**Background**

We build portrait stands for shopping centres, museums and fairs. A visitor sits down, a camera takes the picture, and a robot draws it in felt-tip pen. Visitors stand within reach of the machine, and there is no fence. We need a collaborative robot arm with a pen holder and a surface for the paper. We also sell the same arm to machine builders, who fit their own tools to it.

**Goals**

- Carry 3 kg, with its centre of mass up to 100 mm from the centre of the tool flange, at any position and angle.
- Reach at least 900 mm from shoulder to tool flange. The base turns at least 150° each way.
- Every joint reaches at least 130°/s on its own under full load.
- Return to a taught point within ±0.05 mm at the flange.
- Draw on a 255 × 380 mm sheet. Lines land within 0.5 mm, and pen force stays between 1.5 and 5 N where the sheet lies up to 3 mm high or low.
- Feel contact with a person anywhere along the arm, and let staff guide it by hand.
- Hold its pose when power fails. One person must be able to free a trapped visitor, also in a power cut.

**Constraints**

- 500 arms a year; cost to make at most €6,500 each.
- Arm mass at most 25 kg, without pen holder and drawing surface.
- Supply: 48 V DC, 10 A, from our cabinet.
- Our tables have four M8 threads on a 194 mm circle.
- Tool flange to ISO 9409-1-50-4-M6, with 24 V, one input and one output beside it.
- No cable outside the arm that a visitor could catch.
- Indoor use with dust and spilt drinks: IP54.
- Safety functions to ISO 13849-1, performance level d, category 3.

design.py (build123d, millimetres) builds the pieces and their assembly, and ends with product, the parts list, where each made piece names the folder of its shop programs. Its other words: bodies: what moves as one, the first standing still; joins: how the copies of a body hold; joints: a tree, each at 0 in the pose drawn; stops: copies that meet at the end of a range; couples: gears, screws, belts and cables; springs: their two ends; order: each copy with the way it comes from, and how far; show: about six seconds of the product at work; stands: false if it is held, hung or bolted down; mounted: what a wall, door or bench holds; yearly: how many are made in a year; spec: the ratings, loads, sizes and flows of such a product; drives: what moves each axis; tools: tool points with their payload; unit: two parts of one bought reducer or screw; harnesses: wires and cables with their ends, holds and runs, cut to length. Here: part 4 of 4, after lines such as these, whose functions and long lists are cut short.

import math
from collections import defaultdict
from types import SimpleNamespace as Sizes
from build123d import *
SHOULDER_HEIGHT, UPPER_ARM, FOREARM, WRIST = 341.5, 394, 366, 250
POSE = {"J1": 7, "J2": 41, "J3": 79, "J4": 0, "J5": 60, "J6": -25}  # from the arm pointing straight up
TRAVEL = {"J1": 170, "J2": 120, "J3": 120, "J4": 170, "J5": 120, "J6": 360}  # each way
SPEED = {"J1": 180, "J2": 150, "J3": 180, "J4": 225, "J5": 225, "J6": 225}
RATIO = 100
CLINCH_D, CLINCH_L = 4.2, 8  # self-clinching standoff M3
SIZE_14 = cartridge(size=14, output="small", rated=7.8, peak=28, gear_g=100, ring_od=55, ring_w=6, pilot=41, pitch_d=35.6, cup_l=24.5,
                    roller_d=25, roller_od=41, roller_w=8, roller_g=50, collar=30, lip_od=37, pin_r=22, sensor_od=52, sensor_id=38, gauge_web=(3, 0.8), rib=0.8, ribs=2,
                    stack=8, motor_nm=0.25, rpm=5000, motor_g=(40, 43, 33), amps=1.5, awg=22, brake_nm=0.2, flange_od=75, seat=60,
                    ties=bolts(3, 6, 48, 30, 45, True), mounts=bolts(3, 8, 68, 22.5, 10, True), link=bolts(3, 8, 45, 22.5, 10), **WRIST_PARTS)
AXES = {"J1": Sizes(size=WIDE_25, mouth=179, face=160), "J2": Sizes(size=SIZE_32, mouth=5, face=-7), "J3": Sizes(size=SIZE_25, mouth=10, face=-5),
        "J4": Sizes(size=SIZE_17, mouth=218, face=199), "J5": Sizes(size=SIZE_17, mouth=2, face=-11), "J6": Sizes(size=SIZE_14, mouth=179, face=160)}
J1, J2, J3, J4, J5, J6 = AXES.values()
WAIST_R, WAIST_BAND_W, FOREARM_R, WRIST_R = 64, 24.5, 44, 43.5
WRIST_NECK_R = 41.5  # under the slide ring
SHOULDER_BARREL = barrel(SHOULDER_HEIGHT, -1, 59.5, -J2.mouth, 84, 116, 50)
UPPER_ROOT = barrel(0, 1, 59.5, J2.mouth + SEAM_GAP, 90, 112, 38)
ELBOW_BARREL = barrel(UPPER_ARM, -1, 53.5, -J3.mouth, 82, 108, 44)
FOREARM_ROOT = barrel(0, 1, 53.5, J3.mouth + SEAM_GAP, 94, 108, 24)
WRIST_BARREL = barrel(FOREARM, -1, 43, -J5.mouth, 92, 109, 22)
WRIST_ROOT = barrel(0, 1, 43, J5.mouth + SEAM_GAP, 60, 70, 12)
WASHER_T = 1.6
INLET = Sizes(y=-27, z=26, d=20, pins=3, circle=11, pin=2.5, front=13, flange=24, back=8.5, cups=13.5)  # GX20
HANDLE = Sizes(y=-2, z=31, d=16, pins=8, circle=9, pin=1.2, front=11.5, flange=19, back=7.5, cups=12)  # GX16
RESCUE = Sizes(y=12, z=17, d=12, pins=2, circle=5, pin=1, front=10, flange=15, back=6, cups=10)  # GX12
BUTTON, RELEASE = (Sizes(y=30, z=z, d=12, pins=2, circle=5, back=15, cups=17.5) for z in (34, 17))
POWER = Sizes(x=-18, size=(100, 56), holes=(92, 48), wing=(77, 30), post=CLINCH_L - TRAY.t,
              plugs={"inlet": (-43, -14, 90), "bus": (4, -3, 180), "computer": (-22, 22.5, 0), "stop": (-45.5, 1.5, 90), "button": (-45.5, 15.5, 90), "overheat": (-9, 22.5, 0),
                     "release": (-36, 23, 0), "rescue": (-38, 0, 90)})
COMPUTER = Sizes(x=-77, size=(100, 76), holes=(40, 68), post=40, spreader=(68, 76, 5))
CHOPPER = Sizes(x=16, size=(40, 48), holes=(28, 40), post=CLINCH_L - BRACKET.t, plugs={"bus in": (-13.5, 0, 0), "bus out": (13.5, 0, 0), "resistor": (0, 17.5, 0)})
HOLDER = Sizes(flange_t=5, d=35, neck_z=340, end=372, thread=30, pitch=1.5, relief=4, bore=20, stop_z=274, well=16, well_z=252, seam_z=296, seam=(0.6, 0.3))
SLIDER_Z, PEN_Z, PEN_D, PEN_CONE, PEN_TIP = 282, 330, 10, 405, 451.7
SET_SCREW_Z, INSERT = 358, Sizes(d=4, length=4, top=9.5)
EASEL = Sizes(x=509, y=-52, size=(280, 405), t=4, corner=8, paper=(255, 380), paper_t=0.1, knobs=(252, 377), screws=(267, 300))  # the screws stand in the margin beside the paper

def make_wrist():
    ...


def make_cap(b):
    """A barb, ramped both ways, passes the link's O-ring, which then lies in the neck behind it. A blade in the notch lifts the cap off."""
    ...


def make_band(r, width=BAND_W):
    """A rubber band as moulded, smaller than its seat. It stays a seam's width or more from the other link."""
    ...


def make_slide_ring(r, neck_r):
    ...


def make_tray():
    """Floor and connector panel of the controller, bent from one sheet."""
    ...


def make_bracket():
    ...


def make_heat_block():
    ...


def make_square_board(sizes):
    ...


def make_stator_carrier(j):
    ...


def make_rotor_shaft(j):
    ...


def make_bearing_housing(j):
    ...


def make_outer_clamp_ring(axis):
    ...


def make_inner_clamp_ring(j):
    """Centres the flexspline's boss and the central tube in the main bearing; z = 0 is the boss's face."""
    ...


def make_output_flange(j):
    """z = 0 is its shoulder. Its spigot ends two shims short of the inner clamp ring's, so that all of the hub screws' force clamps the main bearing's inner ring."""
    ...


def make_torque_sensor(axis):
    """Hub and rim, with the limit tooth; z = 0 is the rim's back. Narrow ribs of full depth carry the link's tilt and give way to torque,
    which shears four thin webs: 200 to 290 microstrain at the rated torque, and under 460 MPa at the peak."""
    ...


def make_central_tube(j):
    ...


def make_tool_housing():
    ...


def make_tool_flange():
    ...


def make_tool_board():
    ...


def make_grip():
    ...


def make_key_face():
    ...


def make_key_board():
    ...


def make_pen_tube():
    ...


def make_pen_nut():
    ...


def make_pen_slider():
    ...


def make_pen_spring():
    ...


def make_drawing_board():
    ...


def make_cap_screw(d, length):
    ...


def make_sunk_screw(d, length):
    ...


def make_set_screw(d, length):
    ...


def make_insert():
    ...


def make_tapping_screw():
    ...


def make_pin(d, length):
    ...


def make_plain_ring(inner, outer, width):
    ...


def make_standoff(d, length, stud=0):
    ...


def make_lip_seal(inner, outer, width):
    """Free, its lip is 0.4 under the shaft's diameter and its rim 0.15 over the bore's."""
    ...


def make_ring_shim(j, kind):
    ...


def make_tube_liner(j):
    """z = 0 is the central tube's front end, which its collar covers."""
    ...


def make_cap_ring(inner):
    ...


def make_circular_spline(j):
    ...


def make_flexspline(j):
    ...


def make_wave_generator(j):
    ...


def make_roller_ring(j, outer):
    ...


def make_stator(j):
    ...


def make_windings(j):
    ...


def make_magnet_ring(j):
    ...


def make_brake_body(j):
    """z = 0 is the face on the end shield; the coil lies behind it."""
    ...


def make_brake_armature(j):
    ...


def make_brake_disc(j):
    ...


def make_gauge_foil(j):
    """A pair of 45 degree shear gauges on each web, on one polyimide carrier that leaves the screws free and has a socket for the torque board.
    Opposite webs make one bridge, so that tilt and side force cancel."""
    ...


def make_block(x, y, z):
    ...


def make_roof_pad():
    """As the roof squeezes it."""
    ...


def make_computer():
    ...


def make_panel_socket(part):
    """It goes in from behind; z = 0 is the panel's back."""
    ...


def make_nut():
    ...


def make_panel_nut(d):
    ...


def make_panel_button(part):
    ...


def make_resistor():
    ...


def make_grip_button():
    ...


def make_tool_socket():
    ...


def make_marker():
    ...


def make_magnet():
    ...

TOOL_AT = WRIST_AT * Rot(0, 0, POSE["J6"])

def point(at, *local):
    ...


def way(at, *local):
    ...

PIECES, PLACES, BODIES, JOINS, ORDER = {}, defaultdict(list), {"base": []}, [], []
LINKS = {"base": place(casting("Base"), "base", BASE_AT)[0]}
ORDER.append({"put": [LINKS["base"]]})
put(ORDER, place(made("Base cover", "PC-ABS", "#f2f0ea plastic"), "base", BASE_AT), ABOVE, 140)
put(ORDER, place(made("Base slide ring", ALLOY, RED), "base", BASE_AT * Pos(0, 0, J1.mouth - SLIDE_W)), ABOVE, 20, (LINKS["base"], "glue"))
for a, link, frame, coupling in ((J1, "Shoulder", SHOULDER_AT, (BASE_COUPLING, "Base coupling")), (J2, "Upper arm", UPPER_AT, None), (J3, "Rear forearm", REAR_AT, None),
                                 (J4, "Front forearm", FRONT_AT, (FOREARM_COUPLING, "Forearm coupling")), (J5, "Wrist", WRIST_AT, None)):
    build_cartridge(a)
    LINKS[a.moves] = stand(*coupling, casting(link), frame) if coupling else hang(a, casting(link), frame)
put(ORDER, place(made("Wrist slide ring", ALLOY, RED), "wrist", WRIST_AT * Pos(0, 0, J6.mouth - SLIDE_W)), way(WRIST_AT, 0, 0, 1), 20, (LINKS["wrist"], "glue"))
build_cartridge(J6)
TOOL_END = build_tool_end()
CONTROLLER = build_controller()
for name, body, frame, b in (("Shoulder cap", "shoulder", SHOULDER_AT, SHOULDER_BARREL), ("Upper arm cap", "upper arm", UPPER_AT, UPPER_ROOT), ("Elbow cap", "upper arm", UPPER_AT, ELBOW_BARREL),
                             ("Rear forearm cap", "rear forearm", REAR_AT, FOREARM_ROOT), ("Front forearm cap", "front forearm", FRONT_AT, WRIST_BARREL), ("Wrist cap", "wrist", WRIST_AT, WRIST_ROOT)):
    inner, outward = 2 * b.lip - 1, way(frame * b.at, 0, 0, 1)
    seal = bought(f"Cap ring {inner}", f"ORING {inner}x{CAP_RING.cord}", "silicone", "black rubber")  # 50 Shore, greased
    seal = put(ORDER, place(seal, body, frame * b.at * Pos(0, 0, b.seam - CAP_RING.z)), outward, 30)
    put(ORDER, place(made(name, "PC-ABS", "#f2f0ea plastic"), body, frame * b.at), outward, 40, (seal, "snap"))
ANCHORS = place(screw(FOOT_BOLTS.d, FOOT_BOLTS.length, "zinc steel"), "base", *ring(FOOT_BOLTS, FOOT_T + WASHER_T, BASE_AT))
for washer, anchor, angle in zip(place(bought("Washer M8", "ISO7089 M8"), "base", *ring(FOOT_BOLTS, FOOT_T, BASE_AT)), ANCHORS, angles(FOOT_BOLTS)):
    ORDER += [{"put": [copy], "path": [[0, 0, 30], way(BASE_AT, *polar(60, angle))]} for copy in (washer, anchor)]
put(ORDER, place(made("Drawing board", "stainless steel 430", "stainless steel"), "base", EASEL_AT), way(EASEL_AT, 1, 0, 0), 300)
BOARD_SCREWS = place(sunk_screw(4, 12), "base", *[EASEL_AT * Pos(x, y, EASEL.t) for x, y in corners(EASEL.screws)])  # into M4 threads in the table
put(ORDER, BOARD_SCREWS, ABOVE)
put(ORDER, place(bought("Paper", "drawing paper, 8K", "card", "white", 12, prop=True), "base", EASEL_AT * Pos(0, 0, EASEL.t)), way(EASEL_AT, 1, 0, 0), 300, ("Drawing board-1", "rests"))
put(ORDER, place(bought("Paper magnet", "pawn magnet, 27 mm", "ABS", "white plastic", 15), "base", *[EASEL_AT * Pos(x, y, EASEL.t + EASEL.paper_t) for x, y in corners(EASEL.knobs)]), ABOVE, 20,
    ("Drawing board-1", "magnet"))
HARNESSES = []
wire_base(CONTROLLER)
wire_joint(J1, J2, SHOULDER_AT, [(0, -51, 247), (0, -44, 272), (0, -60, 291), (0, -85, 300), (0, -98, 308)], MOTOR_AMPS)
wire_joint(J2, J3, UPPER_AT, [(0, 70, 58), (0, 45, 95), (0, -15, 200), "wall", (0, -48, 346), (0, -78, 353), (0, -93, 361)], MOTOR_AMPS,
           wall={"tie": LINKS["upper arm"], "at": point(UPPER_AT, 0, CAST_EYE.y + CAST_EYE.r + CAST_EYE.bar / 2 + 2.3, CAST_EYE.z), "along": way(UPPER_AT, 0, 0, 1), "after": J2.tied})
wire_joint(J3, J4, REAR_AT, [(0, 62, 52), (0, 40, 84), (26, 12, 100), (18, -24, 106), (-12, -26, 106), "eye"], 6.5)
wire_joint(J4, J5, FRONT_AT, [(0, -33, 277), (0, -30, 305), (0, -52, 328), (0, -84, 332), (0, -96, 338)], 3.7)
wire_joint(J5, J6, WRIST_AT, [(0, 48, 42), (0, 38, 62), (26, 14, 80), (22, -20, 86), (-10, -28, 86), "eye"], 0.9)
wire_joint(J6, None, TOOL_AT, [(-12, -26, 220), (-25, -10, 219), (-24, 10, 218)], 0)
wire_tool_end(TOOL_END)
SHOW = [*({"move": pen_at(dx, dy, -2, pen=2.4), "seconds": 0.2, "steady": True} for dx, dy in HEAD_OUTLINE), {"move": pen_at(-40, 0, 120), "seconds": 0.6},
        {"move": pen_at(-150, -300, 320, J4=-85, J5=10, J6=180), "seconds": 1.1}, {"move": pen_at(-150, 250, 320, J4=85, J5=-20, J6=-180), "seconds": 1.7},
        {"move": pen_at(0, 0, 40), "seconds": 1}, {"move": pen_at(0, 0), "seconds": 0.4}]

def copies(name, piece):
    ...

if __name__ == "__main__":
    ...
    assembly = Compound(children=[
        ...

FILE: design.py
        *copies("Outer clamp ring J5", make_outer_clamp_ring(J5)),  # Outer clamp ring J5
        *copies("Output seal small", make_lip_seal(SIZE_14.collar, SIZE_14.lip_od, SIZE_14.lip_w)),  # Output seal small
        *copies("Gauge foil small", make_gauge_foil(SIZE_14)),  # Gauge foil small
        *copies("Crossed roller outer ring small", make_roller_ring(SIZE_14, True)),  # Crossed roller outer ring small
        *copies("Crossed roller inner ring small", make_roller_ring(SIZE_14, False)),  # Crossed roller inner ring small
        *copies("Inner clamp ring small", make_inner_clamp_ring(SIZE_14)),  # Inner clamp ring small
        *copies("Bearing shim small", make_ring_shim(SIZE_14, "Bearing")),  # Bearing shim small
        *copies("Output flange small", make_output_flange(SIZE_14)),  # Output flange small
        *copies("Sensor shim small", make_ring_shim(SIZE_14, "Sensor")),  # Sensor shim small
        *copies("Wrist", make_wrist()),  # Wrist
        *copies("Wrist band", make_band(WRIST_ROOT.r)),  # Wrist band
        *copies("Wrist slide ring", make_slide_ring(WRIST_R, WRIST_NECK_R)),  # Wrist slide ring
        *copies("Rotor shaft 14", make_rotor_shaft(SIZE_14)),  # Rotor shaft 14
        *copies("Magnet rotor 14", make_magnet_ring(SIZE_14)),  # Magnet rotor 14
        *copies("Outer clamp ring J6", make_outer_clamp_ring(J6)),  # Outer clamp ring J6
        *copies("Torque sensor 14", make_torque_sensor(J6)),  # Torque sensor 14
        *copies("Bearing housing 14", make_bearing_housing(SIZE_14)),  # Bearing housing 14
        *copies("Central tube 14", make_central_tube(SIZE_14)),  # Central tube 14
        *copies("Flexspline 14", make_flexspline(SIZE_14)),  # Flexspline 14
        *copies("Stator carrier 14", make_stator_carrier(SIZE_14)),  # Stator carrier 14
        *copies("Stator 14", make_stator(SIZE_14)),  # Stator 14
        *copies("Windings 14", make_windings(SIZE_14)),  # Windings 14
        *copies("Wave generator 14", make_wave_generator(SIZE_14)),  # Wave generator 14
        *copies("Circular spline 14", make_circular_spline(SIZE_14)),  # Circular spline 14
        *copies("Screw M3x45", make_cap_screw(3, 45)),  # Screw M3x45
        *copies("Tube liner 14", make_tube_liner(SIZE_14)),  # Tube liner 14
        *copies("Brake body 14", make_brake_body(SIZE_14)),  # Brake body 14
        *copies("Brake armature 14", make_brake_armature(SIZE_14)),  # Brake armature 14
        *copies("Brake disc 14", make_brake_disc(SIZE_14)),  # Brake disc 14
        *copies("Tool housing", make_tool_housing()),  # Tool housing
        *copies("Tool band", make_band(WRIST_R)),  # Tool band
        *copies("Tool socket", make_tool_socket()),  # Tool socket
        *copies("Grip", make_grip()),  # Grip
        *copies("Enabling button", make_grip_button()),  # Enabling button
        *copies("Panel nut M12", make_panel_nut(12)),  # Panel nut M12
        *copies("Tapping screw 2.9x13", make_tapping_screw()),  # Tapping screw 2.9x13
        *copies("Key face", make_key_face()),  # Key face
        *copies("Key board", make_key_board()),  # Key board
        *copies("Tool flange", make_tool_flange()),  # Tool flange
        *copies("Tool board", make_tool_board()),  # Tool board
        *copies("Countersunk screw M3x10", make_sunk_screw(3, 10)),  # Countersunk screw M3x10
        *copies("Pen slider", make_pen_slider()),  # Pen slider
        *copies("Insert", make_insert()),  # Insert
        *copies("Marker", make_marker()),  # Marker
        *copies("Set screw M3x4", make_set_screw(3, 4)),  # Set screw M3x4
        *copies("Pen tube", make_pen_tube()),  # Pen tube
        *copies("Pen spring", make_pen_spring()),  # Pen spring
        *copies("Pen nut", make_pen_nut()),  # Pen nut
        *copies("Screw M6x12", make_cap_screw(6, 12)),  # Screw M6x12
        *copies("Controller tray", make_tray()),  # Controller tray
        *copies("Chopper bracket", make_bracket()),  # Chopper bracket
        *copies("Clinch standoff", make_plain_ring(3, CLINCH_D, CLINCH_L)),  # Clinch standoff
        *copies("Clinch stud", make_pin(3, 10)),  # Clinch stud
        *copies("Power inlet", make_panel_socket(INLET)),  # Power inlet
        *copies("Panel nut M20", make_panel_nut(20)),  # Panel nut M20
        *copies("Stop handle socket", make_panel_socket(HANDLE)),  # Stop handle socket
        *copies("Panel nut M16", make_panel_nut(16)),  # Panel nut M16
        *copies("Rescue socket", make_panel_socket(RESCUE)),  # Rescue socket
        *copies("Brake release button", make_panel_button(RELEASE)),  # Brake release button
        *copies("Power button", make_panel_button(BUTTON)),  # Power button
        *copies("Screw M3x6", make_cap_screw(3, 6)),  # Screw M3x6
        *copies("Power board", make_square_board(POWER)),  # Power board
        *copies("Braking resistor", make_resistor()),  # Braking resistor
        *copies("Nut M3", make_nut()),  # Nut M3
        *copies("Chopper board", make_square_board(CHOPPER)),  # Chopper board
        *copies("Standoff M3x40", make_standoff(3, COMPUTER.post)),  # Standoff M3x40
        *copies("Computer", make_computer()),  # Computer
        *copies("Heat block", make_heat_block()),  # Heat block
        *copies("Screw M3x20", make_cap_screw(3, 20)),  # Screw M3x20
        *copies("Roof pad", make_roof_pad()),  # Roof pad
        *copies("Screw M3x8", make_cap_screw(3, 8)),  # Screw M3x8
        *copies("Cap ring 103", make_cap_ring(103)),  # Cap ring 103
        *copies("Shoulder cap", make_cap(SHOULDER_BARREL)),  # Shoulder cap
        *copies("Cap ring 101", make_cap_ring(101)),  # Cap ring 101
        *copies("Upper arm cap", make_cap(UPPER_ROOT)),  # Upper arm cap
        *copies("Cap ring 91", make_cap_ring(91)),  # Cap ring 91
        *copies("Elbow cap", make_cap(ELBOW_BARREL)),  # Elbow cap
        *copies("Rear forearm cap", make_cap(FOREARM_ROOT)),  # Rear forearm cap
        *copies("Cap ring 75", make_cap_ring(75)),  # Cap ring 75
        *copies("Front forearm cap", make_cap(WRIST_BARREL)),  # Front forearm cap
        *copies("Wrist cap", make_cap(WRIST_ROOT)),  # Wrist cap
        *copies("Screw M8x20", make_cap_screw(8, 20)),  # Screw M8x20
        *copies("Washer M8", make_plain_ring(8.4, 16, WASHER_T)),  # Washer M8
        *copies("Drawing board", make_drawing_board()),  # Drawing board
        *copies("Paper", make_block(*EASEL.paper, EASEL.paper_t)),  # Paper
        *copies("Paper magnet", make_magnet()),  # Paper magnet
    ])

product = {
    "name": "Portrait-drawing collaborative arm, six axes, 3 kg",
    "yearly": 500,
    "pieces": PIECES,
    "bodies": BODIES,
    "joins": JOINS,
    # The ranges are the controller's; the lugs of J1 to J5 lie two degrees beyond them. J6 has none: its brake holds it when off, and drive and computer each store its turn
    "joints": [*({"name": name, "type": "hinge", "on": a.on, "moves": a.moves, "at": point(a.at, 0, 0, a.size.clamp_z - a.size.roller_w / 2), "axis": way(a.at, 0, 0, 1),
                  "range": [-TRAVEL[name] - POSE[name], TRAVEL[name] - POSE[name]]} for name, a in AXES.items()),
               *({"name": f"{name} rotor", "type": "hinge", "on": a.on, "moves": f"{name} rotor", "at": point(a.at, 0, 0, a.size.bearing_z), "axis": way(a.at, 0, 0, 1)} for name, a in AXES.items()),
               {"name": "pen", "type": "slide", "on": "tool", "moves": "pen", "at": point(TOOL_AT, 0, 0, SET_SCREW_Z), "axis": way(TOOL_AT, 0, 0, -1), "range": [0, SLIDER_Z - HOLDER.stop_z]}],
    "stops": [{"joint": "pen", "at": 0, "between": ["Pen slider-1", "Pen nut-1"]}, {"joint": "pen", "at": SLIDER_Z - HOLDER.stop_z, "between": ["Pen slider-1", "Pen tube-1"]}],
    "springs": [{"copy": "Pen spring-1", "from": ["tool", point(TOOL_AT, 0, 0, HOLDER.well_z)], "to": ["pen", point(TOOL_AT, 0, 0, SLIDER_Z)]}],
    "couples": [{"follows": f"{name} rotor", "drive": name, "ratio": -RATIO, "between": [a.wave, a.flexspline], "unit": True} for name, a in AXES.items()],
    # The ratings are the gears'; motors, bridges and main bearings are sized to them
    "drives": [{"joint": name, "by": [a.stator, a.magnets], "rated": a.size.rated, "peak": a.size.peak, "speed": SPEED[name], "brake": True} for name, a in AXES.items()],
    "tools": [{"on": TOOL_END.flange, "at": point(TOOL_AT, 0, 0, WRIST), "payload_kg": 3}],
    "harnesses": HARNESSES,
    "order": ORDER,
    "show": SHOW,
    "stands": False,
    "mounted": [LINKS["base"], "Drawing board-1", *ANCHORS, *BOARD_SCREWS],
    "spec": {"grams": 21000 + 350 + 3550, "volts": 48, "watts": 480, "mates": [[TOOL_END.flange, "PCD 50"]]},  # the arm, and estimates for pen holder and drawing board
}
